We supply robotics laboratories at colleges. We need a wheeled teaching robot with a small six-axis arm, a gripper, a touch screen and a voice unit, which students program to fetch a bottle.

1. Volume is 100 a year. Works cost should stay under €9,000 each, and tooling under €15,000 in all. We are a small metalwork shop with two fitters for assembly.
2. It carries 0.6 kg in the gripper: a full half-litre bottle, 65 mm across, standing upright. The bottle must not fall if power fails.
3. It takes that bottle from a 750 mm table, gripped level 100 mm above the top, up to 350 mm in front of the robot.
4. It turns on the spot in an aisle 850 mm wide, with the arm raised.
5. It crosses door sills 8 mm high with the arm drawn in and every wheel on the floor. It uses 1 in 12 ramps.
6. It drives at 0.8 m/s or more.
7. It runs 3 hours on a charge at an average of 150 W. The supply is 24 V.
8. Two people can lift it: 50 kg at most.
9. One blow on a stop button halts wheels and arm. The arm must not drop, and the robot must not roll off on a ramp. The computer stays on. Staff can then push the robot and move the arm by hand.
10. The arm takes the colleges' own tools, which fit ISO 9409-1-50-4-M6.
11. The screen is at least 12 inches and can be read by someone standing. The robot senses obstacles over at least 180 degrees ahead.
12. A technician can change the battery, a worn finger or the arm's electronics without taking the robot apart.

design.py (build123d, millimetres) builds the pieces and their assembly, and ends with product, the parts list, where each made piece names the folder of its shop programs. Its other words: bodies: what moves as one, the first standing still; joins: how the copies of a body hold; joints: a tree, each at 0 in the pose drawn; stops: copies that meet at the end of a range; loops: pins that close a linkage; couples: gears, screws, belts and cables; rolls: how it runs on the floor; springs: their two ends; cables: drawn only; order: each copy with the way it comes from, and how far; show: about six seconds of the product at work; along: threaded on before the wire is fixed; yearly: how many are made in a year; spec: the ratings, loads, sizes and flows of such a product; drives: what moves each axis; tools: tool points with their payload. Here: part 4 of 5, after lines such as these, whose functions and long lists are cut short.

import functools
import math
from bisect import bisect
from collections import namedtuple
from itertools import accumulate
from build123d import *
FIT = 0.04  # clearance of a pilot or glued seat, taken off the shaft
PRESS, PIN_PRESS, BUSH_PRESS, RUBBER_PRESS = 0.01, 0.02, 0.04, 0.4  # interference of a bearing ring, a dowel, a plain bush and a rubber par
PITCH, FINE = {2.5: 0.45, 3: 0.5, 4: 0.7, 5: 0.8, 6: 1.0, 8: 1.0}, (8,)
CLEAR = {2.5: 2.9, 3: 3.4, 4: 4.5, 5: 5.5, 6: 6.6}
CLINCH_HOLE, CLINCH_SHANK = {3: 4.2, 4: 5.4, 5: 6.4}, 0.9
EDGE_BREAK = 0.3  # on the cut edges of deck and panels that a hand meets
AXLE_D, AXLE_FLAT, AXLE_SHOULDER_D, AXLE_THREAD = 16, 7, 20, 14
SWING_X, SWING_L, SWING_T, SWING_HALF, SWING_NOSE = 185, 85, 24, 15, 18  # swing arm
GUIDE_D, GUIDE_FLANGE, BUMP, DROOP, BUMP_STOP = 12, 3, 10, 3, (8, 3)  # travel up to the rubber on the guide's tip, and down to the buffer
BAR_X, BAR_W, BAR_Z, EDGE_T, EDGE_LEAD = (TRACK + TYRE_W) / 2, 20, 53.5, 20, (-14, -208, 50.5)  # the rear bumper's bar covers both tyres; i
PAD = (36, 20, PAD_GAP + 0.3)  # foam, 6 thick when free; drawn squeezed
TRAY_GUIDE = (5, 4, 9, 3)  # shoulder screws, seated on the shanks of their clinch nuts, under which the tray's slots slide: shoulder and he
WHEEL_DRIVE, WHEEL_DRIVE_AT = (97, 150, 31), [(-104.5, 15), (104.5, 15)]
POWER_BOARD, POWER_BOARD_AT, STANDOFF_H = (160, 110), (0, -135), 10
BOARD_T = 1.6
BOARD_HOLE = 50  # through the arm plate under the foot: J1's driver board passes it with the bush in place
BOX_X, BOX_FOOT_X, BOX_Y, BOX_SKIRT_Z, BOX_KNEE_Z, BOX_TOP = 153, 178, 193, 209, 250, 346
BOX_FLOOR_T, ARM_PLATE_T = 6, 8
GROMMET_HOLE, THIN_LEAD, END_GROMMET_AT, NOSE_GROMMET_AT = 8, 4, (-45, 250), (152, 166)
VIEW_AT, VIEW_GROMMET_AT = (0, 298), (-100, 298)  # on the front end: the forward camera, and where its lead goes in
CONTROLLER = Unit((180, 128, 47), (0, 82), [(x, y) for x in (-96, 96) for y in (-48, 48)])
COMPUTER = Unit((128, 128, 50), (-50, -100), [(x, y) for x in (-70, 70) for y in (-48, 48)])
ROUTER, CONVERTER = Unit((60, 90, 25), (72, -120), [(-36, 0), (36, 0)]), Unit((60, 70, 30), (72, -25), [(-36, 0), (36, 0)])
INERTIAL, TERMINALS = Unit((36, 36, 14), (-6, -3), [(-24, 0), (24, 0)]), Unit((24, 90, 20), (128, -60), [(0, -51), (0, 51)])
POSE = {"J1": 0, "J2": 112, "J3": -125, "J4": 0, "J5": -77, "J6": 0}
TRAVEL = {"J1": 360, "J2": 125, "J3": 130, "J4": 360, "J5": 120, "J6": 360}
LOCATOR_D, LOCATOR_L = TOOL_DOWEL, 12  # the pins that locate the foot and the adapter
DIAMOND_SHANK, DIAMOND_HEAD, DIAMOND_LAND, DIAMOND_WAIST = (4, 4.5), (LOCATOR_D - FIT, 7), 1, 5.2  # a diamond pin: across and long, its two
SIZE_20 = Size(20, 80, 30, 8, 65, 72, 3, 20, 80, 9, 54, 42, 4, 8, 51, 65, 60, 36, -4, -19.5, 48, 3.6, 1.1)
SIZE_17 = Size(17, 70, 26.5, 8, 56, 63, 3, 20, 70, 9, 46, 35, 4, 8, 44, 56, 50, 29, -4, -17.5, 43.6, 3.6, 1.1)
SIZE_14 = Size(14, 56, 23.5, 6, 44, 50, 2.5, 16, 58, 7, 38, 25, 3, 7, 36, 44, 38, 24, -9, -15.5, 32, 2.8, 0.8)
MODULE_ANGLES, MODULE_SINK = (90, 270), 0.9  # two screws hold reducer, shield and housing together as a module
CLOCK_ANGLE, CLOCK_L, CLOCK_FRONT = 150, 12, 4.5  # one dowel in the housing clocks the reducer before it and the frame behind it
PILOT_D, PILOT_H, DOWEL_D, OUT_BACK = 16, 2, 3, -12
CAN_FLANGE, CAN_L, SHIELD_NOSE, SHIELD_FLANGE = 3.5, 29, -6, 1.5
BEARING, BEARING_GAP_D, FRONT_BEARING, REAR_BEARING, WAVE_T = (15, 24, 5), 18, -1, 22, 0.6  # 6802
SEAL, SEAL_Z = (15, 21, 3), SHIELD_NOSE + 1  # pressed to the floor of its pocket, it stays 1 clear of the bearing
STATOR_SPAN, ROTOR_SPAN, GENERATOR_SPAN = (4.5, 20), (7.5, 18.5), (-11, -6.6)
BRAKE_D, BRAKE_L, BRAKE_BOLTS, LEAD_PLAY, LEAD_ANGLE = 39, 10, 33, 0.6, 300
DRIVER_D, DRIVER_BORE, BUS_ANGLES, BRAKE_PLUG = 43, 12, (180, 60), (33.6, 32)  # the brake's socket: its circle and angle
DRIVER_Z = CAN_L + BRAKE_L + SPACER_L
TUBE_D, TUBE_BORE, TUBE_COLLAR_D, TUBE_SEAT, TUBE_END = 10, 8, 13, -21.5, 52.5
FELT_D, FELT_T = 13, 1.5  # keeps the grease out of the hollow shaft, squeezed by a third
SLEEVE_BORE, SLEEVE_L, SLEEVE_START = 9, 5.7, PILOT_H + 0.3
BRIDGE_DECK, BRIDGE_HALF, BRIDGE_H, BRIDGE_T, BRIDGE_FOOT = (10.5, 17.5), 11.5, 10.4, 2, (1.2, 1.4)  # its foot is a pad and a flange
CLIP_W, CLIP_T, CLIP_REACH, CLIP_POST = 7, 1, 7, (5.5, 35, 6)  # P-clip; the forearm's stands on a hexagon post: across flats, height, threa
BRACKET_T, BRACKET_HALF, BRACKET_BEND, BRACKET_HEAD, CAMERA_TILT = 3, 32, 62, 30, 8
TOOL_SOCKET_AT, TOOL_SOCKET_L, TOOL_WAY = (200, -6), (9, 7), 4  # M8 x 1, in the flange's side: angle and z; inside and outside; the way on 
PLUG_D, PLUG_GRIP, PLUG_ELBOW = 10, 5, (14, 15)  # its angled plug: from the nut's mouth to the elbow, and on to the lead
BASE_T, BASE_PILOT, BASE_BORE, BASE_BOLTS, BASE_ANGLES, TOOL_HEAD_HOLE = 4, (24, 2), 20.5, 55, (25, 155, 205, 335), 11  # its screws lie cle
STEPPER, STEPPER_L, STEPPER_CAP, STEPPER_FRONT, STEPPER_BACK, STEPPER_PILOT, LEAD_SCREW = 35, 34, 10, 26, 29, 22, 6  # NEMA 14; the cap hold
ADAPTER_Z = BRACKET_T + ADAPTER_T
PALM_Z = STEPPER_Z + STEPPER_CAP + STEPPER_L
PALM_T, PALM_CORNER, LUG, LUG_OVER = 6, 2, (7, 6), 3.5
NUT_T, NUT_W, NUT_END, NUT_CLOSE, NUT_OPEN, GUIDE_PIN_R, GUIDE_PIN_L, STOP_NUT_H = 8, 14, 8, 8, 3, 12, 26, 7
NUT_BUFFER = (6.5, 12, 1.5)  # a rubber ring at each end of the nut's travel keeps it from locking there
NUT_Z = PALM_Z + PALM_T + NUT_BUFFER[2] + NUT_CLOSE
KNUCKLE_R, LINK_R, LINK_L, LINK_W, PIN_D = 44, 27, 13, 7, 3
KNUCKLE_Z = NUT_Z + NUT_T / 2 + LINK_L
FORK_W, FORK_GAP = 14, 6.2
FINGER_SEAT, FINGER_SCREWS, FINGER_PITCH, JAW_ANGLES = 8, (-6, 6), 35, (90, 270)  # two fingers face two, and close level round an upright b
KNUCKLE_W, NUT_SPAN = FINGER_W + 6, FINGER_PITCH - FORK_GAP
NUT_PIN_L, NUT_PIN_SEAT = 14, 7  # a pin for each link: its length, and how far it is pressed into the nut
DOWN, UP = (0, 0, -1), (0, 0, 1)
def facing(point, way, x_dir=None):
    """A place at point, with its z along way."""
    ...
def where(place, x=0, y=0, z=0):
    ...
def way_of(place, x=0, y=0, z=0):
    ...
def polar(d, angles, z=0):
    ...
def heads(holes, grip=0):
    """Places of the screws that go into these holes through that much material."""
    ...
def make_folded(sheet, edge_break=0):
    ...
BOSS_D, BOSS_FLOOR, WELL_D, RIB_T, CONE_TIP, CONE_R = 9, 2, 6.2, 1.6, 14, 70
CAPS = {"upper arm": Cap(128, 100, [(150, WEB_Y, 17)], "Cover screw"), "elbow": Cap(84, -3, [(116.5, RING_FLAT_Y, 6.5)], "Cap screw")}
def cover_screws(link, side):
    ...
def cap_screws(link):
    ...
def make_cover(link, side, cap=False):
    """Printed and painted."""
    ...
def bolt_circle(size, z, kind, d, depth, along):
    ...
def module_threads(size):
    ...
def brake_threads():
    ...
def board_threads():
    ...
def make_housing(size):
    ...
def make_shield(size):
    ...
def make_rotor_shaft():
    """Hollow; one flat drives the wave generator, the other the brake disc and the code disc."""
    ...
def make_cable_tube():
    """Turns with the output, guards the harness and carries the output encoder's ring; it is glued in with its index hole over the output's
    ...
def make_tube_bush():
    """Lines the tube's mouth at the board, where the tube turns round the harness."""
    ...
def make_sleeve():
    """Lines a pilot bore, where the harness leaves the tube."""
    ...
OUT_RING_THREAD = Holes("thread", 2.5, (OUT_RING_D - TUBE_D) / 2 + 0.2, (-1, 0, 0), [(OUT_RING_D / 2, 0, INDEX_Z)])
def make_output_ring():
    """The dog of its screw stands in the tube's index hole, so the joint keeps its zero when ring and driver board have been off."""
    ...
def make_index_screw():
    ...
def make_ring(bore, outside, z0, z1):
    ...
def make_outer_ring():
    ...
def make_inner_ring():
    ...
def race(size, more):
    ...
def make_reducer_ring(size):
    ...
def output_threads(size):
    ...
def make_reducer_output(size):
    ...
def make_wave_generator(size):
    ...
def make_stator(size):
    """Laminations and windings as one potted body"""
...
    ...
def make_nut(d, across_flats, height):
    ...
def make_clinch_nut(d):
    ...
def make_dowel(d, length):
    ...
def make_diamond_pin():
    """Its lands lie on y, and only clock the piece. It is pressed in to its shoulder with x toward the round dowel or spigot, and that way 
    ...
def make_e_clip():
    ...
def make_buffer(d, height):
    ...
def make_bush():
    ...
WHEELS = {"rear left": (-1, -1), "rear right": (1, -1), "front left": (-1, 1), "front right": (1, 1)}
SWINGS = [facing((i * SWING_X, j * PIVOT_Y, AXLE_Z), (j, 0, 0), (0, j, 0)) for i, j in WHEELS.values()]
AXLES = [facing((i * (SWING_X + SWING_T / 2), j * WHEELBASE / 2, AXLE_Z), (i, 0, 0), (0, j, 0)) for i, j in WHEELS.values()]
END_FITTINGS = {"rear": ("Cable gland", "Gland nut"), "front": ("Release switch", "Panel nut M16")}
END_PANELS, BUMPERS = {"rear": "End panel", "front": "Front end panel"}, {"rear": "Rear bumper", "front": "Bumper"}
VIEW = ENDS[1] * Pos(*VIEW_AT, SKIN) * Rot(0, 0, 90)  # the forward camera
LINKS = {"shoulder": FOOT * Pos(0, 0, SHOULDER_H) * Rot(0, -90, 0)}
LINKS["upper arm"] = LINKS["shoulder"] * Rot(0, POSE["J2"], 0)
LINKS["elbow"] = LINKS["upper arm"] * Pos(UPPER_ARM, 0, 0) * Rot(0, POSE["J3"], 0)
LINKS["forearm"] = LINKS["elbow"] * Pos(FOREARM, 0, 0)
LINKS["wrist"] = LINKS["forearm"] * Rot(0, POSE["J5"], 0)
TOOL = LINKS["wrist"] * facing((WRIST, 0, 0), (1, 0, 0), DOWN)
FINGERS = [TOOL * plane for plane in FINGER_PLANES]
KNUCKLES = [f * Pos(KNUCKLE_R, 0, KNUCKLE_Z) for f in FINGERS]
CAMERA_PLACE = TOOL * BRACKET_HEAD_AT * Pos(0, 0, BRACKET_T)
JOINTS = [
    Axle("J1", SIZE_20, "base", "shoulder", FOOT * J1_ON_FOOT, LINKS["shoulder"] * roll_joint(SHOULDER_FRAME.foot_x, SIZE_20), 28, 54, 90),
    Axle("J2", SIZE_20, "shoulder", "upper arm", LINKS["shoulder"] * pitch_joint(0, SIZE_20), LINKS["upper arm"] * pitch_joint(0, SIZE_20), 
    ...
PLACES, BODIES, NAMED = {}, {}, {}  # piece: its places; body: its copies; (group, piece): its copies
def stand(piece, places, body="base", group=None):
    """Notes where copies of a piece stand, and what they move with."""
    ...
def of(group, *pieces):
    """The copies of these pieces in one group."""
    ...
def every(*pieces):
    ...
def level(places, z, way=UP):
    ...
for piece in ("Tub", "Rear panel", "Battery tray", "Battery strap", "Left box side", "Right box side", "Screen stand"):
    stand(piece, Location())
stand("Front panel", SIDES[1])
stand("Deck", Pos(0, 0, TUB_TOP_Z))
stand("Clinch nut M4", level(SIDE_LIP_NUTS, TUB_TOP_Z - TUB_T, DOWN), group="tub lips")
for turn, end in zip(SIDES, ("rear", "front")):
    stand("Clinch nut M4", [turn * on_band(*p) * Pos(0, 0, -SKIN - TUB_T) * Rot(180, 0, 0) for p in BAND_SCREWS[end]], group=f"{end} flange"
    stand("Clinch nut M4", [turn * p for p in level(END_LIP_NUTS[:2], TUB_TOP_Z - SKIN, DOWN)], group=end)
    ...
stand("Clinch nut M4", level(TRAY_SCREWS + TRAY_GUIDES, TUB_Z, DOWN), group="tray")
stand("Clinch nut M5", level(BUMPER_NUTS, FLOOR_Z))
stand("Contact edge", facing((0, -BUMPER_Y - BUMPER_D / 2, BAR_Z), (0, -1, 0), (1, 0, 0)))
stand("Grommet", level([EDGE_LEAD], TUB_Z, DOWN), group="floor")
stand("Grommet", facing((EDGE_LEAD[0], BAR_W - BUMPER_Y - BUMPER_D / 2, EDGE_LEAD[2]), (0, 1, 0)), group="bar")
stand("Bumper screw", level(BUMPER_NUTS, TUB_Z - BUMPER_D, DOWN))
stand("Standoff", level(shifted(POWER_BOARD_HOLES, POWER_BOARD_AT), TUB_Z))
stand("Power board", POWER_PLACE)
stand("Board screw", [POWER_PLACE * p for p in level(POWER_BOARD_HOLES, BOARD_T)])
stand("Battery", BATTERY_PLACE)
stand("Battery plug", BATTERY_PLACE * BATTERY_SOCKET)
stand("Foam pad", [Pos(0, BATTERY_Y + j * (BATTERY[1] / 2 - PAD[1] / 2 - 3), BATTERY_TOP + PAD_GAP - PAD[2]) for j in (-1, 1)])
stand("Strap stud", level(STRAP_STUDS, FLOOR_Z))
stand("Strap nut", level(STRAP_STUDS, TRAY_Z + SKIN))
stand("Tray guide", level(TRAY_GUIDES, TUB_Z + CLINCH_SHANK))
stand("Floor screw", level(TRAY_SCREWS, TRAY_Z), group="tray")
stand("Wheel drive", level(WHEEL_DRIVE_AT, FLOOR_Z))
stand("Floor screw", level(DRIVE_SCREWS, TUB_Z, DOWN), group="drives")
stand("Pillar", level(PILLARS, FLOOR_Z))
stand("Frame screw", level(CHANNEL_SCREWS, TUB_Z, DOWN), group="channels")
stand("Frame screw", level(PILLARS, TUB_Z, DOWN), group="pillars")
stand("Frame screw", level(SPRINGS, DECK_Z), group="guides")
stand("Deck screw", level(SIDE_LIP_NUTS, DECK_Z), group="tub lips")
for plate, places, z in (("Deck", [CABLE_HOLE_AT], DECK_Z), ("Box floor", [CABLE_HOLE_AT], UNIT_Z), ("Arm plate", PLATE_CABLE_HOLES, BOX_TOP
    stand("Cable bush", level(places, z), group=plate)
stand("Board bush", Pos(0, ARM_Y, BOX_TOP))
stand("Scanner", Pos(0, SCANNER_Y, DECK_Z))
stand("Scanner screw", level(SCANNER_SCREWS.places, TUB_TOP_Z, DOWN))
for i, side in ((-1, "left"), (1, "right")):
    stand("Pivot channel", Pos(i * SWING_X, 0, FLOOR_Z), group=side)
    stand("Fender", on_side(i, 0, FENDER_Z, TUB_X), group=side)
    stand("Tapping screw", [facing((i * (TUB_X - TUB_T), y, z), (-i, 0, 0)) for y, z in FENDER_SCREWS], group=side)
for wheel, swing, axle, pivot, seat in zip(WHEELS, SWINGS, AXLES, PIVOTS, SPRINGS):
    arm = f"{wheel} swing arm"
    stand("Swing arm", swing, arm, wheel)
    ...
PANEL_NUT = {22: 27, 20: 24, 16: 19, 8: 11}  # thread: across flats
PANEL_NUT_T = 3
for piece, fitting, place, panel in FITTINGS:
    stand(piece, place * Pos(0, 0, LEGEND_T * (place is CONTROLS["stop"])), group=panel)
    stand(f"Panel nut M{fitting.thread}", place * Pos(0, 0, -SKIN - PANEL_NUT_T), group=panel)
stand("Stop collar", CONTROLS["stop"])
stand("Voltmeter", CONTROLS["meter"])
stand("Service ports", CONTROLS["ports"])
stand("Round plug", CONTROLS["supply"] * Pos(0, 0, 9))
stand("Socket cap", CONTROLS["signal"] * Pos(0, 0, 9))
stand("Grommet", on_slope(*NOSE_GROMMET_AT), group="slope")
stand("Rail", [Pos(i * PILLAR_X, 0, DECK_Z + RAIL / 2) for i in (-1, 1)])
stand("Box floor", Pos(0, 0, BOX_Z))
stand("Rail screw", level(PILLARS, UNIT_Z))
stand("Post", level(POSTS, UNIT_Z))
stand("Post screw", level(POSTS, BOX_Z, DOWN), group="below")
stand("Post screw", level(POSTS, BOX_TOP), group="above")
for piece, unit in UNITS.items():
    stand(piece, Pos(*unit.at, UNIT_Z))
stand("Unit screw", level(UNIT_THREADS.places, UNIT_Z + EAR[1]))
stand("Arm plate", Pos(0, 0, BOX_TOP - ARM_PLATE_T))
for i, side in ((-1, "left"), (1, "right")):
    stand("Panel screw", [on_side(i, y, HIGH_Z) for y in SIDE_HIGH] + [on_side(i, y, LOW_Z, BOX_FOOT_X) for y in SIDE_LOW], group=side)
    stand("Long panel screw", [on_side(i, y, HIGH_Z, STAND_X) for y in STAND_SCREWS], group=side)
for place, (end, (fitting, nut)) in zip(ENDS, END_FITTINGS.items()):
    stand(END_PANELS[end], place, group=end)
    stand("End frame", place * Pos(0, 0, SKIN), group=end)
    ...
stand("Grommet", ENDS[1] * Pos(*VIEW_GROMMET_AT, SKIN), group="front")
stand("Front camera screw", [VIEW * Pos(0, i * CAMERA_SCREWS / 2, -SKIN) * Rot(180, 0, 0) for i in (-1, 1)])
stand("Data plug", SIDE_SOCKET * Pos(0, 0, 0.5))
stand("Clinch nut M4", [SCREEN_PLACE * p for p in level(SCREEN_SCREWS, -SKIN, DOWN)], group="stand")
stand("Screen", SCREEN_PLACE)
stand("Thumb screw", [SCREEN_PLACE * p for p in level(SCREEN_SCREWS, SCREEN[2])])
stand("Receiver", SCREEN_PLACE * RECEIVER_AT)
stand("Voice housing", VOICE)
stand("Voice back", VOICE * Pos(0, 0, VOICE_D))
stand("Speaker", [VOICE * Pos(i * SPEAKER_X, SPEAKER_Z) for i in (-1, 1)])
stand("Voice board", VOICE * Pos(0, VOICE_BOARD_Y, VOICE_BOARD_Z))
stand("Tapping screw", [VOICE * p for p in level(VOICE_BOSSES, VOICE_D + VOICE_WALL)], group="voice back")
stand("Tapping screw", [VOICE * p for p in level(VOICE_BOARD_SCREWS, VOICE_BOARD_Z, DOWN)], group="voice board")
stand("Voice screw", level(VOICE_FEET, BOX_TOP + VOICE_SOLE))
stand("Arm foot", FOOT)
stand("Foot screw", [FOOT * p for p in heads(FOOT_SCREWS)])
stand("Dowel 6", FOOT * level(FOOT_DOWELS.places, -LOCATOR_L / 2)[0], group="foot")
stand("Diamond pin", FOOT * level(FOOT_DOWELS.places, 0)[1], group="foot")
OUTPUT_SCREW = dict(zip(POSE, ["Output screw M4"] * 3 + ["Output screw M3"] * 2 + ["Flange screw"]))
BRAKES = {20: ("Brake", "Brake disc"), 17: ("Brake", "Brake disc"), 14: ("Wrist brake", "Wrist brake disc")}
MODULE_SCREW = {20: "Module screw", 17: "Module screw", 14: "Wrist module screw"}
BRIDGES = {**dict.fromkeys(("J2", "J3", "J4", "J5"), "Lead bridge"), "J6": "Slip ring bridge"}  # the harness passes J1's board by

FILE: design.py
for j in JOINTS:
    s, rotor, grip, (brake, disc) = j.size, f"{j.name} rotor", TOOL_WEB if j.moves == "tool" else j.size.plate_t, BRAKES[j.size.name]
    for piece in (f"Housing {s.name}", f"Shield {s.name}", f"Stator {s.name}", f"Reducer ring {s.name}", "Shaft seal", brake):
        stand(piece, j.fixed, j.on, j.name)
    for piece in ("Rotor shaft", f"Rotor {s.name}", f"Wave generator {s.name}", disc, "Motor encoder ring"):
        stand(piece, j.fixed, rotor, j.name)
    for piece in (f"Reducer output {s.name}", "Cable tube", "Tube bush" if j.moves in LINKS else "Slip ring", "Felt ring", "Output encoder ring"):
        stand(piece, j.turning, j.moves, j.name)
    stand("Ring screw", [j.fixed * p for p in heads(CODE_THREAD, 3 - CODE_THREAD.depth)], rotor, j.name)
    stand("Index screw", [j.turning * p for p in heads(OUT_RING_THREAD, -FIT / 2)], j.moves, j.name)
    bearings = [j.fixed * Pos(0, 0, z) for z in (FRONT_BEARING, REAR_BEARING)]
    stand("Bearing outer ring", bearings, j.on, j.name)
    stand("Bearing inner ring", bearings, rotor, j.name)
    stand("Wave washer", j.fixed * Pos(0, 0, REAR_BEARING + BEARING[2]), j.on, j.name)
    stand("Spacer", [j.fixed * p for p in level(board_threads().places, CAN_L + BRAKE_L)], j.on, j.name)
    stand("Driver board", j.fixed * Pos(0, 0, DRIVER_Z), j.on, j.name)
    stand("Brake screw", [j.fixed * p for p in heads(brake_threads(), BRAKE_L)], j.on, j.name)
    feet = [sum(BRIDGE_FOOT) * (j.name in BRIDGES)] * len(BRIDGE_FEET) + [0]
    stand("Driver screw", [j.fixed * Pos(x, y, BOARD_TOP + foot) for (x, y, _), foot in zip(board_threads().places, feet)], j.on, j.name)
    if j.name in BRIDGES:
        stand(BRIDGES[j.name], j.fixed * BRIDGE_AT, j.on, j.name)
        stand("Cable tie", j.fixed * BRIDGE_AT * SADDLE, j.on, j.name)
    stand(MODULE_SCREW[s.name], [j.fixed * p for p in heads(module_threads(s), s.flange - MODULE_SINK)], j.on, j.name)
    stand("Clocking dowel", j.fixed * Pos(polar(s.bolts, [CLOCK_ANGLE], -CLOCK_FRONT)[0]), j.on, j.name)
    stand(f"Reducer screw M{s.screw}", [j.fixed * p for p in heads(bolt_circle(s, 0, "drill", s.screw, 0, UP), s.flange)], j.on, j.name)
    stand(OUTPUT_SCREW[j.name], [j.turning * p for p in heads(output_threads(s), grip)], j.moves, j.name)
    stand("Dowel 3", j.turning * Pos(s.out_bolts / 2, 0, -s.length - 4), j.moves, j.name)
    if j.moves in LINKS:
        stand("Cable sleeve", j.turning * facing((0, 0, -j.size.length - SLEEVE_START), DOWN), j.moves, j.name)
for link, place in LINKS.items():
    stand(f"{link.capitalize()} frame", place, link)
    for side, name in ((-1, "near"), (1, "far")):
        stand(f"{link.capitalize()} {name} cover", place, link)
        stand("Cover screw", [place * p for p in heads(cover_screws(link, side), BOSS_FLOOR)], link, f"{link} {name}")
stand("Slip ring stub", JOINTS[-1].fixed * Rot(0, 0, BUS_ANGLES[1]), "wrist", "J6")
stand("Tool fuse", JOINTS[-1].fixed * BRIDGE_AT * SADDLE, "wrist", "J6")
stand("Clip post", LINKS["forearm"] * CLIPS["forearm"], "forearm")
CLIP_PLACES = {"base": Pos(0, 0, BOX_TOP - ARM_PLATE_T) * WAIST_CLIP} | {link: LINKS[link] * CLIPS[link] * Pos(0, 0, CLIP_POST[1] * (link == "forearm")) for link in LINKS}
for link, place in CLIP_PLACES.items():
    stand("Harness clip", place, link, link)
    stand("Clip screw", place * Pos(0, 0, 2 * CLIP_T), link, link)
for link, cap in CAPS.items():
    stand(f"{link.capitalize()} cap", LINKS[link], link)
    stand(cap.screw, [LINKS[link] * p for p in heads(cap_screws(link), BOSS_FLOOR)], link, f"{link} cap")

# Gripper and camera
for piece in ("Tool flange", "Camera bracket", "Adapter", "Gripper base", "Gripper motor", "Palm"):
    stand(piece, TOOL, "tool")
TOOL_PLUG = TOOL * TOOL_SOCKET * Pos(0, 0, TOOL_SOCKET_L[1] - PLUG_GRIP)
stand("Tool socket", TOOL * TOOL_SOCKET, "tool")
stand("Tool plug", TOOL_PLUG, "tool")
stand("Camera", CAMERA_PLACE, "tool")
stand("Camera", VIEW, group="front")
stand("Camera screw", [TOOL * p * Rot(180, 0, 0) for p in CAMERA_HOLES], "tool")
stand("Diamond pin", [TOOL * facing((x, y, BRACKET_T), DOWN, (x, y, 0)) for x, y, _ in TOOL_PIN.places], "tool", "tool")
stand("Tool screw", [TOOL * p for p in heads(TOOL_THREADS, ADAPTER_Z)], "tool")
stand("Base screw", [TOOL * p for p in heads(BASE_THREADS, BASE_T)], "tool")
stand("Motor screw", [TOOL * p for p in heads(STEPPER_BACK_SCREWS)], "tool", "back")
stand("Motor screw", [TOOL * p for p in heads(PALM_SCREWS)], "tool", "front")
stand("Nut buffer", TOOL * Pos(0, 0, PALM_Z + PALM_T), "tool", "palm")
stand("Nut buffer", TOOL * Pos(0, 0, NUT_Z + NUT_T), "gripper nut", "nut")
stand("Guide pin", TOOL * Pos(0, GUIDE_PIN_R, PALM_Z + 2), "tool")
stand("Lead screw", TOOL, "lead screw")
stand("Stop nut", TOOL * Pos(0, 0, STOP_NUT_Z), "lead screw")
stand("Gripper nut", TOOL, "gripper nut")

for k, (finger, knuckle, y) in enumerate(zip(FINGERS, KNUCKLES, FINGER_YS * len(JAW_ANGLES)), 1):
    body = f"finger {k}"
    screws = [knuckle * facing((x, math.copysign(KNUCKLE_W / 2, y), FINGER_SCREW_Z), (0, y, 0)) for x in FINGER_SCREWS]  # the heads lie outside, so that a worn finger is changed in place
    stand("Nut pin", finger * facing((LINK_R, math.copysign(NUT_SPAN / 2 - NUT_PIN_SEAT, y) - y, KNUCKLE_Z - LINK_L), (0, y, 0)), "gripper nut", body)
    stand("Finger link", finger * facing((LINK_R, -LUG[1] / 2, KNUCKLE_Z - LINK_L / 2), (0, 1, 0), UP), f"link {k}", body)
    stand("Link pin", [finger * facing((r, -FORK_W / 2, KNUCKLE_Z), (0, 1, 0)) for r in (KNUCKLE_R, LINK_R)], body, body)
    stand("Knuckle", knuckle, body, body)
    stand("Finger", knuckle * Pos(0, 0, FINGER_SEAT) * Rot(90, 0, 0), body, body)
    stand("Finger screw", screws, body, body)
    stand("Finger nut", [p * Pos(0, 0, -KNUCKLE_W) * Rot(180, 0, 0) for p in screws], body, body)

# Every machine screw of chassis, wheels, arm and gripper is set with medium threadlocker, which also seals the reducers' threads.
SCREWS = {
    "Band screw": ("button", 4, 8), "Floor screw": ("button", 4, 8), "Deck screw": ("button", 4, 10), "Bumper screw": ("button", 5, 25), "Frame screw": ("button", 5, 12),
    "Board screw": ("button", 3, 6), "Set screw": ("set", 6, 10), "Ring screw": ("set", 2.5, 3), "Tapping screw": ("tapping", 2.9, 9.5), "Rail screw": ("cap", 5, 40), "Post screw": ("button", 6, 20),
    "Unit screw": ("button", 4, 8), "Panel screw": ("button", 3, 8), "Long panel screw": ("button", 3, 10), "Fan screw": ("button", 4, 10), "Voice screw": ("button", 4, 10),
    "Foot screw": ("cap", 6, 16), "Brake screw": ("cap", 2.5, 16), "Reducer screw M3": ("cap", 3, SIZE_20.screw_l), "Reducer screw M2.5": ("cap", 2.5, SIZE_14.screw_l),
    "Output screw M4": ("cap", 4, 16), "Output screw M3": ("cap", 3, 12), "Flange screw": ("cap", 3, 8), "Cover screw": ("cap", 3, 8), "Camera screw": ("button", 3, 6), "Front camera screw": ("cap", 3, 5),
    "Tool screw": ("button", 6, 16), "Motor screw": ("sunk", 3, 10), "Finger screw": ("cap", 3, 28), "Base screw": ("cap", 3, 8), "Cap screw": ("cap", 3, 6),
    "Module screw": ("cap", 2.5, 10), "Wrist module screw": ("cap", 2.5, 8), "Scanner screw": ("sunk", 3, 8), "Driver screw": ("cap", 2.5, 25), "Clip screw": ("button", 3, 6),
}
STANDARD = {"cap": "ISO4762 M", "button": "ISO7380 M", "sunk": "ISO10642 M", "set": "ISO4026 M", "tapping": "TAPPING "}


def copies(piece, shape=None):
    shape = shape or make_screw(*SCREWS[piece])
    return [place * shape for place in PLACES[piece]]


if __name__ == "__main__":
    assembly = Compound(children=[
        *copies("Tub", make_folded(tub_sheet(), EDGE_BREAK)),  # Tub
        *copies("Rear panel", make_folded(rear_panel_sheet(), EDGE_BREAK)),  # Rear panel
        *copies("Front panel", make_folded(front_panel_sheet(), EDGE_BREAK)),  # Front panel
        *copies("Deck", make_deck()),  # Deck
        *copies("Fender", make_fender()),  # Fender
        *copies("Bumper", make_bumper()),  # Bumper
        *copies("Rear bumper", make_rear_bumper()),  # Rear bumper
        *copies("Contact edge", make_plate(2 * BAR_X, BAR_W, EDGE_T, 4)),  # Contact edge
        *copies("Bumper plug", make_bumper_plug()),  # Bumper plug
        *copies("Pillar", make_pillar(*PILLAR)),  # Pillar
        *copies("Pivot channel", make_pivot_channel()),  # Pivot channel
        *copies("Swing arm", make_swing_arm()),  # Swing arm
        *copies("Bush", make_bush()),  # Bush
        *copies("Pivot pin", make_pivot_pin()),  # Pivot pin
        *copies("E-clip", make_e_clip()),  # E-clip
        *copies("Spring", make_spring()),  # Spring
        *copies("Spring guide", make_spring_guide()),  # Spring guide
        *copies("Buffer", make_buffer(*BUFFER)),  # Buffer
        *copies("Bump stop", make_buffer(*BUMP_STOP)),  # Bump stop
        *copies("Hub stator", make_hub_stator()),  # Hub stator
        *copies("Hub rotor", make_hub_rotor()),  # Hub rotor
        *copies("Tyre", make_tyre()),  # Tyre
        *copies("Axle nut", make_nut(AXLE_THREAD, 21, 7)),  # Axle nut
        *copies("Battery", make_battery()),  # Battery
        *copies("Battery plug", make_battery_plug()),  # Battery plug
        *copies("Battery tray", make_folded(tray_sheet())),  # Battery tray
        *copies("Tray guide", make_tray_guide()),  # Tray guide
        *copies("Strap stud", make_dowel(4, STUD_L)),  # Strap stud
        *copies("Strap nut", make_nut(4, 7, 5)),  # Strap nut
        *copies("Foam pad", make_unit(PAD)),  # Foam pad
        *copies("Grommet", make_grommet()),  # Grommet
        *copies("Cable bush", make_cable_bush()),  # Cable bush
        *copies("Board bush", make_cable_bush(BOARD_HOLE)),  # Board bush
        *copies("Battery strap", make_folded(strap_sheet())),  # Battery strap
        *copies("Wheel drive", make_unit(WHEEL_DRIVE, DRIVE_THREADS, 7)),  # Wheel drive
        *copies("Power board", make_power_board()),  # Power board
        *copies("Standoff", make_ring(3, CLINCH_HOLE[3], 0, STANDOFF_H)),  # Standoff
        *copies("Scanner", make_scanner()),  # Scanner
        *copies("Charge socket", make_fitting(CHARGE_SOCKET)),  # Charge socket
        *copies("Stop button", make_fitting(STOP_BUTTON)),  # Stop button
        *copies("Stop collar", make_ring(STOP_BUTTON.thread + 0.3, LEGEND_D, 0, LEGEND_T)),  # Stop collar
        *copies("Power button", make_fitting(PUSH_BUTTON)),  # Power button
        *copies("Reset button", make_fitting(PUSH_BUTTON)),  # Reset button
        *copies("Round socket", make_fitting(ROUND_SOCKET)),  # Round socket
        *copies("Round plug", make_round_plug()),  # Round plug
        *copies("Socket cap", make_socket_cap()),  # Socket cap
        *copies("Voltmeter", make_snap_fitting(*METER, 1)),  # Voltmeter
        *copies("Service ports", make_snap_fitting(*PORTS, 2)),  # Service ports
        *copies("Service jack", make_fitting(SERVICE_JACK)),  # Service jack
        *copies("Panel nut M22", make_nut(22, PANEL_NUT[22], PANEL_NUT_T)),  # Panel nut M22
        *copies("Panel nut M20", make_nut(20, PANEL_NUT[20], PANEL_NUT_T)),  # Panel nut M20
        *copies("Panel nut M16", make_nut(16, PANEL_NUT[16], PANEL_NUT_T)),  # Panel nut M16
        *copies("Panel nut M8", make_nut(8, PANEL_NUT[8], PANEL_NUT_T)),  # Panel nut M8
        *copies("Clinch nut M4", make_clinch_nut(4)),  # Clinch nut M4
        *copies("Clinch nut M5", make_clinch_nut(5)),  # Clinch nut M5
        *copies("Rail", make_rail()),  # Rail
        *copies("Box floor", make_box_floor()),  # Box floor
        *copies("Post", make_pillar(*POST)),  # Post
        *copies("Arm plate", make_arm_plate()),  # Arm plate
        *copies("Left box side", make_folded(box_side_sheet(-1), EDGE_BREAK)),  # Left box side
        *copies("Right box side", make_folded(box_side_sheet(1), EDGE_BREAK)),  # Right box side
        *copies("End panel", make_end_panel()),  # End panel
        *copies("Front end panel", make_end_panel((CLEAR[3], VIEW_SCREWS), (GROMMET_HOLE, [VIEW_GROMMET_AT]))),  # Front end panel
        *copies("End frame", make_end_frame()),  # End frame
        *copies("Fan", make_fan()),  # Fan
        *copies("Cable gland", make_gland()),  # Cable gland
        *copies("Release switch", make_fitting(RELEASE_SWITCH)),  # Release switch
        *copies("Gland nut", make_nut(GLAND, 22, PANEL_NUT_T)),  # Gland nut
        *copies("Terminal strip", make_unit(TERMINALS.size, fins=2, ears=TERMINALS.ears)),  # Terminal strip
        *copies("Arm controller", make_unit(CONTROLLER.size, fins=11, ears=CONTROLLER.ears)),  # Arm controller
        *copies("Computer", make_unit(COMPUTER.size, fins=9, ears=COMPUTER.ears)),  # Computer
        *copies("Router", make_unit(ROUTER.size, ears=ROUTER.ears)),  # Router
        *copies("Converter", make_unit(CONVERTER.size, fins=5, ears=CONVERTER.ears)),  # Converter
        *copies("Inertial sensor", make_unit(INERTIAL.size, ears=INERTIAL.ears)),  # Inertial sensor
        *copies("Data socket", make_fitting(DATA_SOCKET)),  # Data socket
        *copies("Data plug", make_data_plug()),  # Data plug
        *copies("Screen stand", make_folded(stand_sheet(), EDGE_BREAK)),  # Screen stand
        *copies("Screen", make_screen()),  # Screen
        *copies("Thumb screw", make_thumb_screw()),  # Thumb screw
        *copies("Receiver", make_receiver()),  # Receiver
        *copies("Antenna", make_antenna()),  # Antenna
        *copies("Voice housing", make_voice_housing()),  # Voice housing
        *copies("Voice back", make_voice_back()),  # Voice back
        *copies("Speaker", make_speaker()),  # Speaker
        *copies("Voice board", make_plate(*VOICE_BOARD, BOARD_T, 2, through(3.2, BOARD_T, shifted(through(0, 0, VOICE_BOARD_SCREWS).places, (0, -VOICE_BOARD_Y))))),  # Voice board
        *copies("Arm foot", make_arm_foot()),  # Arm foot
        *copies("Shoulder frame", make_tee_frame(SHOULDER_FRAME)),  # Shoulder frame
        *copies("Upper arm frame", make_upper_arm_frame()),  # Upper arm frame
        *copies("Elbow frame", make_spoon_frame(ELBOW_FRAME)),  # Elbow frame
        *copies("Forearm frame", make_tee_frame(FOREARM_FRAME)),  # Forearm frame
        *copies("Wrist frame", make_spoon_frame(WRIST_FRAME)),  # Wrist frame
        *copies("Shoulder near cover", make_cover("shoulder", -1)),  # Shoulder near cover
        *copies("Shoulder far cover", make_cover("shoulder", 1)),  # Shoulder far cover
        *copies("Upper arm near cover", make_cover("upper arm", -1)),  # Upper arm near cover
        *copies("Upper arm far cover", make_cover("upper arm", 1)),  # Upper arm far cover
        *copies("Upper arm cap", make_cover("upper arm", 1, cap=True)),  # Upper arm cap
        *copies("Elbow near cover", make_cover("elbow", -1)),  # Elbow near cover
        *copies("Elbow far cover", make_cover("elbow", 1)),  # Elbow far cover
        *copies("Elbow cap", make_cover("elbow", 1, cap=True)),  # Elbow cap
        *copies("Forearm near cover", make_cover("forearm", -1)),  # Forearm near cover
        *copies("Forearm far cover", make_cover("forearm", 1)),  # Forearm far cover
        *copies("Wrist near cover", make_cover("wrist", -1)),  # Wrist near cover
        *copies("Wrist far cover", make_cover("wrist", 1)),  # Wrist far cover
        *copies("Housing 20", make_housing(SIZE_20)),  # Housing 20
        *copies("Shield 20", make_shield(SIZE_20)),  # Shield 20
        *copies("Stator 20", make_stator(SIZE_20)),  # Stator 20
        *copies("Rotor 20", make_rotor(SIZE_20)),  # Rotor 20
        *copies("Reducer ring 20", make_reducer_ring(SIZE_20)),  # Reducer ring 20
        *copies("Reducer output 20", make_reducer_output(SIZE_20)),  # Reducer output 20
        *copies("Wave generator 20", make_wave_generator(SIZE_20)),  # Wave generator 20
        *copies("Housing 17", make_housing(SIZE_17)),  # Housing 17
        *copies("Shield 17", make_shield(SIZE_17)),  # Shield 17
        *copies("Stator 17", make_stator(SIZE_17)),  # Stator 17
        *copies("Rotor 17", make_rotor(SIZE_17)),  # Rotor 17
        *copies("Reducer ring 17", make_reducer_ring(SIZE_17)),  # Reducer ring 17
        *copies("Reducer output 17", make_reducer_output(SIZE_17)),  # Reducer output 17
        *copies("Wave generator 17", make_wave_generator(SIZE_17)),  # Wave generator 17
        *copies("Housing 14", make_housing(SIZE_14)),  # Housing 14
        *copies("Shield 14", make_shield(SIZE_14)),  # Shield 14
        *copies("Stator 14", make_stator(SIZE_14)),  # Stator 14
        *copies("Rotor 14", make_rotor(SIZE_14)),  # Rotor 14
        *copies("Reducer ring 14", make_reducer_ring(SIZE_14)),  # Reducer ring 14
        *copies("Reducer output 14", make_reducer_output(SIZE_14)),  # Reducer output 14
        *copies("Wave generator 14", make_wave_generator(SIZE_14)),  # Wave generator 14
        *copies("Rotor shaft", make_rotor_shaft()),  # Rotor shaft
        *copies("Cable tube", make_cable_tube()),  # Cable tube
        *copies("Tube bush", make_tube_bush()),  # Tube bush
        *copies("Cable sleeve", make_sleeve()),  # Cable sleeve
        *copies("Bearing outer ring", make_outer_ring()),  # Bearing outer ring
        *copies("Bearing inner ring", make_inner_ring()),  # Bearing inner ring
        *copies("Wave washer", make_ring(19.6, BEARING[1] - 0.4, 0, WAVE_T)),  # Wave washer
        *copies("Shaft seal", make_ring(SEAL[0], SEAL[1] + RUBBER_PRESS / 2, SEAL_Z, SEAL_Z + SEAL[2])),  # Shaft seal
        *copies("Brake", make_brake()),  # Brake
        *copies("Brake disc", make_brake_disc()),  # Brake disc
        *copies("Wrist brake", make_brake(notched=True)),  # Wrist brake
        *copies("Wrist brake disc", make_brake_disc()),  # Wrist brake disc
        *copies("Motor encoder ring", make_code_disc()),  # Motor encoder ring
        *copies("Output encoder ring", make_output_ring()),  # Output encoder ring
        *copies("Index screw", make_index_screw()),  # Index screw
        *copies("Felt ring", make_ring(TUBE_D - RUBBER_PRESS, FELT_D, OUT_BACK, OUT_BACK + FELT_T)),  # Felt ring
        *copies("Spacer", make_spacer()),  # Spacer
        *copies("Driver board", make_driver_board()),  # Driver board
        *copies("Lead bridge", make_lead_bridge()),  # Lead bridge
        *copies("Slip ring bridge", make_lead_bridge(eye=True)),  # Slip ring bridge
        *copies("Cable tie", make_cable_tie()),  # Cable tie
        *copies("Harness clip", make_harness_clip()),  # Harness clip
        *copies("Clip post", make_clip_post()),  # Clip post
        *copies("Slip ring", make_slip_ring()),  # Slip ring
        *copies("Slip ring stub", make_slip_stub()),  # Slip ring stub
        *copies("Tool fuse", make_tool_fuse()),  # Tool fuse
        *copies("Dowel 3", make_dowel(DOWEL_D, 8)),  # Dowel 3
        *copies("Dowel 6", make_dowel(LOCATOR_D, LOCATOR_L)),  # Dowel 6
        *copies("Diamond pin", make_diamond_pin()),  # Diamond pin
        *copies("Clocking dowel", make_dowel(DOWEL_D, CLOCK_L)),  # Clocking dowel
        *copies("Tool flange", make_tool_flange()),  # Tool flange
        *copies("Camera bracket", make_folded(CAMERA_BRACKET)),  # Camera bracket
        *copies("Camera", make_camera()),  # Camera
        *copies("Adapter", make_adapter()),  # Adapter
        *copies("Tool socket", make_tool_socket()),  # Tool socket
        *copies("Tool plug", make_tool_plug()),  # Tool plug
        *copies("Gripper base", make_gripper_base()),  # Gripper base
        *copies("Gripper motor", make_stepper()),  # Gripper motor
        *copies("Lead screw", make_lead_screw()),  # Lead screw
        *copies("Stop nut", make_nut(LEAD_SCREW, 10, STOP_NUT_H)),  # Stop nut
        *copies("Palm", make_palm()),  # Palm
        *copies("Guide pin", make_dowel(PIN_D, GUIDE_PIN_L)),  # Guide pin
        *copies("Gripper nut", make_gripper_nut()),  # Gripper nut
        *copies("Nut buffer", make_ring(*NUT_BUFFER[:2], 0, NUT_BUFFER[2])),  # Nut buffer
        *copies("Finger link", make_finger_link()),  # Finger link
        *copies("Link pin", make_dowel(PIN_D, FORK_W)),  # Link pin
        *copies("Nut pin", make_dowel(PIN_D, NUT_PIN_L)),  # Nut pin
        *copies("Knuckle", make_knuckle()),  # Knuckle
        *copies("Finger", make_finger()),  # Finger
        *copies("Finger nut", make_nut(3, 5.5, 2.4)),  # Finger nut
        *copies("Band screw"),  # Band screw
        *copies("Floor screw"),  # Floor screw
        *copies("Deck screw"),  # Deck screw
        *copies("Bumper screw"),  # Bumper screw
        *copies("Frame screw"),  # Frame screw
        *copies("Board screw"),  # Board screw
        *copies("Set screw"),  # Set screw
        *copies("Ring screw"),  # Ring screw
        *copies("Tapping screw"),  # Tapping screw
        *copies("Rail screw"),  # Rail screw
        *copies("Post screw"),  # Post screw
        *copies("Unit screw"),  # Unit screw
        *copies("Panel screw"),  # Panel screw
        *copies("Long panel screw"),  # Long panel screw
        *copies("Fan screw"),  # Fan screw
        *copies("Voice screw"),  # Voice screw
        *copies("Foot screw"),  # Foot screw
        *copies("Brake screw"),  # Brake screw
        *copies("Driver screw"),  # Driver screw
        *copies("Clip screw"),  # Clip screw
        *copies("Reducer screw M3"),  # Reducer screw M3
        *copies("Reducer screw M2.5"),  # Reducer screw M2.5
        *copies("Output screw M4"),  # Output screw M4
        *copies("Output screw M3"),  # Output screw M3
        *copies("Flange screw"),  # Flange screw
        *copies("Cover screw"),  # Cover screw
        *copies("Camera screw"),  # Camera screw
        *copies("Front camera screw"),  # Front camera screw
        *copies("Tool screw"),  # Tool screw
        *copies("Motor screw"),  # Motor screw
        *copies("Finger screw"),  # Finger screw
        *copies("Base screw"),  # Base screw
        *copies("Cap screw"),  # Cap screw
        *copies("Module screw"),  # Module screw
        *copies("Wrist module screw"),  # Wrist module screw
        *copies("Scanner screw"),  # Scanner screw
    ])


# ============================================================ the product
SILVER, GREY, BLACK, WHITE = "#bfc2c2 paint", "#8b8e8d paint", "#1e1f20 paint", "#f4f4f0 paint"
SHEET, BAR = "aluminium 5052-H32", "aluminium 6061-T6"
MADE = {
    (SHEET, SILVER): ["Tub", "Rear panel", "Front panel", "Battery tray", "End frame"],
    (SHEET, GREY): ["Left box side", "Right box side", "Screen stand"],
    (SHEET, BLACK): ["Deck", "End panel", "Front end panel", "Camera bracket"],
    (SHEET, WHITE): ["Voice back"],
    (SHEET, "aluminium"): ["Battery strap"],
    (BAR, "aluminium"): ["Pillar", "Post", "Bumper plug", "Pivot channel", "Swing arm", "Spring guide", "Box floor", "Cable tube", "Tool flange", "Palm", "Knuckle", "Finger link",
                         *(f"{link.capitalize()} frame" for link in LINKS), *(f"{piece} {size}" for piece in ("Housing", "Shield") for size in (20, 17, 14))],
    (BAR, BLACK): ["Arm plate", "Adapter", "Gripper base"],
    (BAR, WHITE): ["Arm foot"],
    ("aluminium 6063-T6", BLACK): ["Rail"],
    ("mild steel S235", "#3a3b3c paint"): ["Bumper"],
    (BAR, "#3a3b3c paint"): ["Rear bumper"],
    ("stainless steel 303", "stainless steel"): ["Pivot pin", "Rotor shaft"],
    ("spring steel", "zinc steel"): ["Spring"],
    ("brass C360", "brass"): ["Thumb screw", "Gripper nut"],
    ("rubber NR", "#2b2a27 rubber"): ["Tyre"],
    ("TPU", "#3cc3d4 plastic"): ["Finger"],
    ("PA12", SILVER): ["Fender"],
    ("PA12", "white plastic"): ["Lead bridge", "Slip ring bridge"],
    ("PA12", WHITE): ["Voice housing", *(f"{link.capitalize()} {side} cover" for link in LINKS for side in ("near", "far")), *(f"{link.capitalize()} cap" for link in CAPS)],
    ("FR4", "green"): ["Driver board", "Power board"],
}


def threads(*tables):
    return [{"male": False, "d": h.d, "pitch": PITCH[h.d], "from": list(p), "to": list(Vector(p) + Vector(h.along) * h.depth)} for h in tables for p in h.places]


def thread(male, d, pitch, z0, z1):
    return {"male": male, "d": d, "pitch": pitch, "from": [0, 0, z0], "to": [0, 0, z1]}


def bought(name, finish, grams, material="steel", screwed=None):
    return {"bought": name, "finish": finish, "material": material, "grams": grams, **({"threads": screwed} if screwed else {})}


def panel_part(name, finish, grams, fitting, material="PA6", more=()):
    return bought(name, finish, grams, material, [thread(True, fitting.thread, 1, 0, -9), *more])


def box_unit(name, finish, grams):
    return bought(name, finish, grams, "aluminium")


HUB_MOTOR = "hub servo motor 24 V 150 W, 5 N m, 12 peak, with encoder, spring-applied 8 N m parking brake and two sealed bearings"
# Through 100:1 each brake holds its joint's rated torque, and slips before the reducer's peak is reached.
BRAKE, WRIST_BRAKE = "spring-applied brake 24 V 4 W, 0.32 N m", "spring-applied brake 24 V 2.5 W, 0.08 N m"
GRIP_MOTOR = "NEMA 14 servo stepper motor 24 V 1 A, 0.14 N m, tapped at both ends, with encoder and CAN driver in its rear cap, a lead, and M6 lead screw greased with PTFE grease"
SLIP_UNIT = "capsule slip ring 7.9 mm, 4 circuits 2 A, gold on gold"
PIECES = {piece: {"folder": piece.lower().replace(" ", "_"), "material": material, "finish": finish} for (material, finish), pieces in MADE.items() for piece in pieces}
PIECES["Thumb screw"]["threads"] = [thread(True, 4, PITCH[4], -3, -THUMB_L)]
PIECES["Gripper nut"]["threads"] = threads(NUT_HOLES[0])
PIECES |= {piece: {"bought": f"{STANDARD[kind]}{d}x{length}"} for piece, (kind, d, length) in SCREWS.items()}
PIECES |= {piece: {"bought": name} for piece, name in {
    "E-clip": "DIN6799 8", "Axle nut": "ISO4035 M14", "Standoff": f"STANDOFF M3x{STANDOFF_H}", "Clinch nut M4": "CLINCH M4", "Clinch nut M5": "CLINCH M5",
    "Bearing outer ring": "BEARING 6802", "Bearing inner ring": "BEARING 6802", "Dowel 3": "ISO2338 3x8", "Dowel 6": f"ISO2338 {LOCATOR_D}x{LOCATOR_L}", "Guide pin": f"ISO2338 3x{GUIDE_PIN_L}",
    "Link pin": f"ISO2338 3x{FORK_W}", "Nut pin": f"ISO2338 3x{NUT_PIN_L}", "Stop nut": "ISO7040 M6", "Finger nut": "ISO4032 M3",
    "Clocking dowel": f"ISO2338 3x{CLOCK_L}", "Strap stud": f"STUD M4x{STUD_L}", "Strap nut": "ISO10511 M4"}.items()}
PIECES |= {f"Panel nut M{d}": bought(f"panel nut M{d}x1", "nickel", d / 5, "brass", [thread(False, d, 1, 0, PANEL_NUT_T)]) for d in PANEL_NUT}
PIECES |= {
    "Hub stator": bought(HUB_MOTOR, "steel", 1550, screwed=[thread(True, AXLE_THREAD, 2, 1 - SWING_T, -SWING_T - AXLE_TAIL)]),
    "Hub rotor": bought(HUB_MOTOR, BLACK, 1100, "aluminium"),
    "Buffer": bought("self-adhesive rubber buffer 16 x 5.5", "black rubber", 1.1, "rubber"),
    "Bump stop": bought("self-adhesive rubber buffer 8 x 3", "black rubber", 0.1, "rubber"),
    "Nut buffer": bought("self-adhesive rubber washer 6.5 x 12 x 1.5", "black rubber", 0.15, "rubber NBR"),
    "Tray guide": bought(f"shoulder screw M4, shoulder {TRAY_GUIDE[0]} x {TRAY_GUIDE[1]}", "stainless steel", 2.6, screwed=[thread(True, 4, PITCH[4], 0, -6)]),

    "Diamond pin": bought(f"diamond locating pin, hardened, shank {DIAMOND_SHANK[0]} m6, head {DIAMOND_HEAD[0]} over its lands and {DIAMOND_HEAD[1]} high", "steel", 1.4),
    "Battery plug": bought("XT60 cable plug, 30 A", "#e6c22e plastic", 7, "PA6"),
    "Grommet": bought("push-in grommet for an 8 mm hole", "black rubber", 0.3, "rubber"),
    "Bush": bought("flanged plain bearing 10x12x10", "bronze", 4, "bronze"),
    "Battery": bought("lithium battery pack 24 V 20 Ah with protection board, thermistor and XT60 socket", "#2456a6 plastic", 3600, "PVC"),
    "Wheel drive": bought("dual hub motor servo driver 24 V 2 x 15 A, CAN, with dynamic braking, two brake outputs and a 24 V input that opens the brakes while it is off", BLACK, 430, "aluminium", threads(DRIVE_THREADS)),
    "Scanner": bought("planar laser scanner 5 V 1.2 W, USB", "black plastic", 110, "ABS", threads(SCANNER_THREADS)),
    "Charge socket": panel_part("charging socket 29.4 V 5 A with cap", "#e6df3c plastic", 14, CHARGE_SOCKET),
    "Stop button": panel_part("emergency stop switch 22 mm, latching, two NC contacts 24 V 3 A", "#d0213a plastic", 45, STOP_BUTTON),
    "Stop collar": bought("emergency stop legend ring 22 mm", "#e6df3c plastic", 1, "PVC"),
    "Power button": panel_part("latching push switch 16 mm 24 V 3 A", "white plastic", 15, PUSH_BUTTON),
    "Reset button": panel_part("momentary changeover push switch 16 mm 24 V 3 A", "stainless steel", 15, PUSH_BUTTON),
    "Round socket": panel_part("round panel socket size 20, 4 poles 25 A", "nickel", 20, ROUND_SOCKET, "zinc", [thread(True, 20, 1, 2, 9)]),
    "Round plug": bought("round cable plug size 20, 4 poles 25 A", "nickel", 30, "zinc", [thread(False, 20, 1, -6, 0)]),
    "Socket cap": bought("screw cap for a round socket size 20", "nickel", 16, "zinc", [thread(False, 20, 1, -6, 0)]),
    "Voltmeter": bought("snap-in panel voltmeter 24 V 0.2 W", "black plastic", 20, "ABS"),
    "Service ports": bought("snap-in panel socket, two USB", "#55585a plastic", 12, "ABS"),
    "Service jack": panel_part("M8 panel socket, 4 poles, CAN", "black plastic", 5, SERVICE_JACK, "brass"),
    "Tool socket": bought("M8 flush socket, 4 poles 4 A", "nickel", 3, "brass", [thread(True, 8, PITCH[8], TOOL_SOCKET_L[1], -TOOL_SOCKET_L[0])]),
    "Tool plug": bought("M8 angled cable plug, 4 poles 4 A", "black plastic", 6, "TPU", [thread(False, 8, PITCH[8], 0, PLUG_GRIP)]),
    "Tool fuse": bought("resettable in-line fuse 33 V 1.5 A, in a shrink sleeve", "black plastic", 0.3, "PVC"),
    "Slip ring": bought(SLIP_UNIT, "black plastic", 1.5, "PC"),
    "Slip ring stub": bought(SLIP_UNIT, "black plastic", 0.5, "PC"),
    "Cable tie": bought("cable tie 2.5 x 100", "black plastic", 0.1, "PA6"),
    "Harness clip": bought("P-clip for a 4 mm cable", "black plastic", 0.3, "PA6"),
    "Clip post": bought(f"hexagon spacer M3x{CLIP_POST[1]}, male and female", "aluminium", 2.5, "aluminium", [thread(True, 3, PITCH[3], 0, -CLIP_POST[2]), *threads(POST_THREAD)]),
    "Fan": bought("fan 60 x 15, 12 V 1.5 W", "black plastic", 40, "PBT", threads(FAN_THREADS)),
    "Cable gland": bought("cable gland M16x1.5 for 5 to 10 mm", "black plastic", 7, "PA6", [thread(True, GLAND, GLAND_PITCH, 0, -9)]),
    "Release switch": panel_part("selector switch 16 mm 24 V 5 A, latching to the left and sprung from the right, with a break contact", "black plastic", 20, RELEASE_SWITCH),
    "Gland nut": bought("gland lock nut M16x1.5", "nickel", 4, "brass", [thread(False, GLAND, GLAND_PITCH, 0, PANEL_NUT_T)]),
    "Cable bush": bought("push-in grommet for a 30 mm hole", "black rubber", 3, "rubber"),
    "Board bush": bought("push-in grommet for a 50 mm hole", "black rubber", 5, "rubber"),
    "Contact edge": bought("self-adhesive contact edge 548 x 20 x 20, 24 V, with a chain of break contacts, 10 mm of give after contact, and a lead from its back", "black rubber", 150, "rubber"),
    "Foam pad": bought("self-adhesive EPDM foam pad 20 x 36 x 6", "black rubber", 0.6, "foam"),
    "Terminal strip": bought("covered terminal strip, 8 ways, 24 V 30 A", "black plastic", 60, "PA6"),
    "Arm controller": box_unit("arm controller 24 V, 240 W, 360 W for 2 s, two outputs fused at 10 A, with brake chopper, brake release input, CAN and Ethernet", "#d8d8d8 paint", 1100),
    "Computer": box_unit("fanless computer 24 V 45 W, CAN, USB and HDMI", "#44474a paint", 900),
    "Router": box_unit("wireless router 12 V 5 W", "black plastic", 150),
    "Converter": box_unit("DC converter 24 V to 12 V 5 A", "aluminium", 160),
    "Inertial sensor": box_unit("inertial sensor 5 V 0.3 W, USB", "#c0281e paint", 25),
    "Data socket": panel_part("USB 3 panel socket 16 mm", "black plastic", 10, DATA_SOCKET),
    "Data plug": bought("USB 3 cable plug", "#2c55b5 plastic", 10, "PVC"),
    "Screen": bought("13.3 inch touch screen 12 V 8 W", "#38393a plastic", 650, "ABS"),
    "Receiver": bought("USB keyboard receiver", "white plastic", 6, "ABS"),
    "Antenna": panel_part("Wi-Fi stub antenna with panel foot", "black plastic", 12, ANTENNA_SOCKET),
    "Speaker": bought("loudspeaker 44 mm 4 ohm 3 W", "black plastic", 35),
    "Voice board": bought("USB voice module with microphones and amplifier 5 V 4 W", "#1f6b35 plastic", 22, "FR4"),
    "Wave washer": bought("bearing preload wave washer for 24 mm, free height 1.5", "blackened steel", 0.3, "spring steel"),  # drawn flat, at its fitted height
    "Cable sleeve": bought("push-in grommet for a 16 mm hole", "black rubber", 0.7, "rubber"),
    "Index screw": bought("set screw M2.5x4 with dog point", "stainless steel", 0.1, screwed=[thread(True, 2.5, PITCH[2.5], 0, -3)]),
    "Tube bush": bought("push-in cable bush with rounded mouth for an 8 mm hole", "white plastic", 0.15, "PA6"),
    "Felt ring": bought("felt ring 10x13x1.5", "#8a8578 plastic", 0.05, "felt"),
    "Shaft seal": bought("radial shaft seal 15x21x3", "black rubber", 1, "rubber NBR"),
    "Brake": bought(BRAKE, "blackened steel", 58),
    "Brake disc": bought(BRAKE, "steel", 10),
    "Wrist brake": bought(WRIST_BRAKE, "blackened steel", 52),
    "Wrist brake disc": bought(WRIST_BRAKE, "steel", 10),
    "Motor encoder ring": bought("reflective code disc 22 mm, 700 lines and index, on a 14 mm hub", "aluminium", 1.6, "aluminium", threads(CODE_THREAD)),
    "Output encoder ring": bought("diametric encoder magnet ring 16x10 with tapped hub", "nickel", 3.5, screwed=threads(OUT_RING_THREAD)),
    "Spacer": bought("broaching spacer 2.7x5.5x5.5 with knurled shank, for circuit boards", "brass", 0.9, "brass"),
    "Camera": bought("depth camera 5 V 3 W, USB 3, field 87 x 58 degrees", "#4a4c4f paint", 75, "aluminium", threads(CAMERA_THREADS)),
    "Gripper motor": bought(GRIP_MOTOR, BLACK, 195, screwed=threads(*STEPPER_THREADS)),
    "Lead screw": bought(GRIP_MOTOR, "stainless steel", 35, screwed=[thread(True, LEAD_SCREW, PITCH[LEAD_SCREW], PALM_Z + 2, LEAD_SCREW_END)]),
}
for s, (average, peak), torque, grams in ((SIZE_20, (34, 57), 0.45, (380, 230, 80, 170, 60)), (SIZE_17, (27, 37), 0.27, (275, 140, 60, 115, 35)), (SIZE_14, (7.7, 19), 0.1, (165, 90, 35, 55, 19))):
    reducer = f"flat strain wave reducer size {s.name}, 100:1, short flexspline, {average} N m average, {peak} peak, hollow, with crossed roller bearing and seal"
    motor = f"frameless servo motor {s.stator_d} mm, 24 V, {torque} N m"
    PIECES |= {f"Reducer ring {s.name}": bought(reducer, "steel", grams[0]), f"Reducer output {s.name}": bought(reducer, "steel", grams[1], screwed=threads(output_threads(s))),
               f"Wave generator {s.name}": bought(reducer, "steel", grams[2]), f"Stator {s.name}": bought(motor, "copper", grams[3]), f"Rotor {s.name}": bought(motor, "nickel", grams[4])}


# ------------------------------------------------------------ joins
def join(how, pieces, to):
    return [[piece, other, how] for piece in pieces for other in to]


JOINS = [
    *join("press", [n for g in ("tub lips", "tray", "rear flange", "front flange") for n in of(g, "Clinch nut M4")] + every("Clinch nut M5", "Standoff"), ["Tub-1"]),
    *(j for g, sheet in (("rear", "Rear panel"), ("front", "Front panel"), ("stand", "Screen stand")) for j in join("press", of(g, "Clinch nut M4"), every(sheet))),
    *join("glue", every("Buffer"), ["Tub-1"]), *join("glue", every("Foam pad"), ["Battery strap-1"]), *join("press", every("Strap stud"), ["Battery tray-1"]),
    *(j for plate in ("Deck", "Box floor", "Arm plate") for j in join("press", of(plate, "Cable bush"), every(plate))),
    *join("press", of("slope", "Grommet"), ["Rear panel-1"]), *(j for end in END_FITTINGS for j in join("press", of(end, "Grommet"), of(end, END_PANELS[end]))),
    *join("press", of("floor", "Grommet"), ["Tub-1"]), *join("press", of("bar", "Grommet"), ["Rear bumper-1"]), *join("glue", every("Contact edge"), ["Rear bumper-1"]),
    *join("press", every("Board bush"), ["Arm plate-1"]),
    *join("glue", of("palm", "Nut buffer"), ["Palm-1"]), *join("glue", of("nut", "Nut buffer"), ["Gripper nut-1"]),
    *join("snap", every("Voltmeter", "Service ports"), ["Rear panel-1"]),
    *join("glue", every("Speaker"), ["Voice housing-1"]),
    ["Data plug-1", "Data socket-1", "press"], ["Receiver-1", "Screen-1", "press"], ["Battery plug-1", "Battery-1", "press"],  # plugs, held and fed by their sockets' springs
    *join("press", of("foot", "Dowel 6", "Diamond pin"), ["Arm plate-1"]), *join("press", of("tool", "Diamond pin"), ["Adapter-1"]),
    ["Guide pin-1", "Palm-1", "press"], *join("press", every("Nut pin"), ["Gripper nut-1"]),
    *join("glue", every("Slip ring"), of("J6", "Cable tube")), *join("tie", of("J6", "Cable tie"), every("Tool fuse")),
    *(j for name, bridge in BRIDGES.items() for j in join("tie", of(name, "Cable tie"), of(name, bridge))),
]
for wheel in WHEELS:
    JOINS += join("press", of(wheel, "Bush"), of(wheel, "Swing arm")) + join("glue", of(wheel, "Tyre"), of(wheel, "Hub rotor")) + join("glue", of(wheel, "Bump stop"), of(wheel, "Spring guide"))
for j in JOINTS:
    housing, shield, stator, rotor, output, generator = of(j.name, *(f"{p} {j.size.name}" for p in ("Housing", "Shield", "Stator", "Rotor", "Reducer output", "Wave generator")))
    shaft, tube = of(j.name, "Rotor shaft"), of(j.name, "Cable tube")
    JOINS += join("glue", [rotor, generator], shaft) + join("press", of(j.name, "Bearing inner ring"), shaft)
    JOINS += join("glue", [stator], [housing]) + join("press", of(j.name, "Shaft seal", "Bearing outer ring")[:2], [shield])
    JOINS += join("glue", [output], tube) + join("press", of(j.name, "Felt ring"), tube)
    JOINS += join("press", of(j.name, "Clocking dowel"), [housing]) + join("press", of(j.name, "Spacer"), of(j.name, "Driver board"))
    JOINS += join("press", of(j.name, "Dowel 3"), [output])  # m6 in the reducer's H7 hole, and shut in by the next piece
    if j.moves in LINKS:
        JOINS += join("press", of(j.name, "Cable sleeve"), [f"{j.moves.capitalize()} frame-1"]) + join("press", of(j.name, "Tube bush"), tube)
for k, _ in enumerate(FINGERS, 1):
    JOINS += join("press", of(f"finger {k}", "Link pin"), of(f"finger {k}", "Knuckle"))


# ------------------------------------------------------------ joints and drives
def hinge(name, on, moves, place, axis=(0, 0, 1), **more):
    return {"name": name, "type": "hinge", "on": on, "moves": moves, "at": list(place.position), "axis": list(way_of(place, *axis)), **more}


SWING_DOWN, SWING_UP = -1.9, 6.4  # the robot rides on its springs; a wheel that is lifted drops on its buffer
MOVES, STOPS, COUPLES, DRIVES, COILS, LOOPS = [], [], [], [], [], []
for wheel, swing, axle, (x, y, _) in zip(WHEELS, SWINGS, AXLES, SPRINGS):
    arm = f"{wheel} swing arm"
    MOVES += [hinge(f"{wheel} swing", "base", arm, swing, range=[SWING_DOWN, SWING_UP]), hinge(wheel, arm, f"{wheel} wheel", Pos(where(axle, z=WHEEL_OUT)), (1, 0, 0))]
    STOPS += [{"joint": f"{wheel} swing", "at": at, "between": of(wheel, "Swing arm", stop)} for at, stop in ((SWING_DOWN, "Buffer"), (SWING_UP, "Bump stop"))]
    COILS += [{"copy": of(wheel, "Spring")[0], "from": [arm, [x, y, SPRING_FOOT_Z]], "to": ["base", [x, y, SPRING_FOOT_Z + SPRING_L]]}]
    DRIVES += [{"joint": wheel, "by": of(wheel, "Hub stator", "Hub rotor"), "rated": 5, "peak": 12, "speed": 600, "brake": True}]
for j in JOINTS:
    axis, n = (0, 0, 1 if j.name in ("J2", "J3", "J5") else -1), j.size.name
    MOVES += [hinge(j.name, j.on, j.moves, j.fixed * Pos(0, 0, race(j.size, 0)[1][1]), axis, range=[way * TRAVEL[j.name] - POSE[j.name] for way in (-1, 1)]),
              hinge(f"{j.name} rotor", j.on, f"{j.name} rotor", j.fixed * Pos(0, 0, sum(ROTOR_SPAN) / 2), axis)]
    COUPLES += [{"follows": f"{j.name} rotor", "drive": j.name, "ratio": -100, "between": of(j.name, f"Wave generator {n}", f"Reducer output {n}"), "unit": True}]
    DRIVES += [{"joint": j.name, "by": of(j.name, f"Stator {n}", f"Rotor {n}"), "rated": j.rated, "peak": j.peak, "speed": j.speed, "brake": True}]
TURN = 360 / PITCH[LEAD_SCREW]  # degrees of the lead screw for each millimetre of the nut
MOVES += [hinge("grip", "tool", "lead screw", TOOL * Pos(0, 0, PALM_Z - 10), (0, 0, -1), range=[-NUT_CLOSE * TURN, NUT_OPEN * TURN]),
          {**hinge("nut", "tool", "gripper nut", TOOL * Pos(0, 0, NUT_Z + NUT_T / 2), range=[-NUT_CLOSE, NUT_OPEN]), "type": "slide"}]
COUPLES += [{"follows": "nut", "drive": "grip", "ratio": 1 / TURN, "between": ["Gripper nut-1", "Lead screw-1"]}]
DRIVES += [{"joint": "grip", "by": ["Gripper motor-1", "Lead screw-1"], "rated": 0.14, "peak": 0.18, "speed": 3600}]
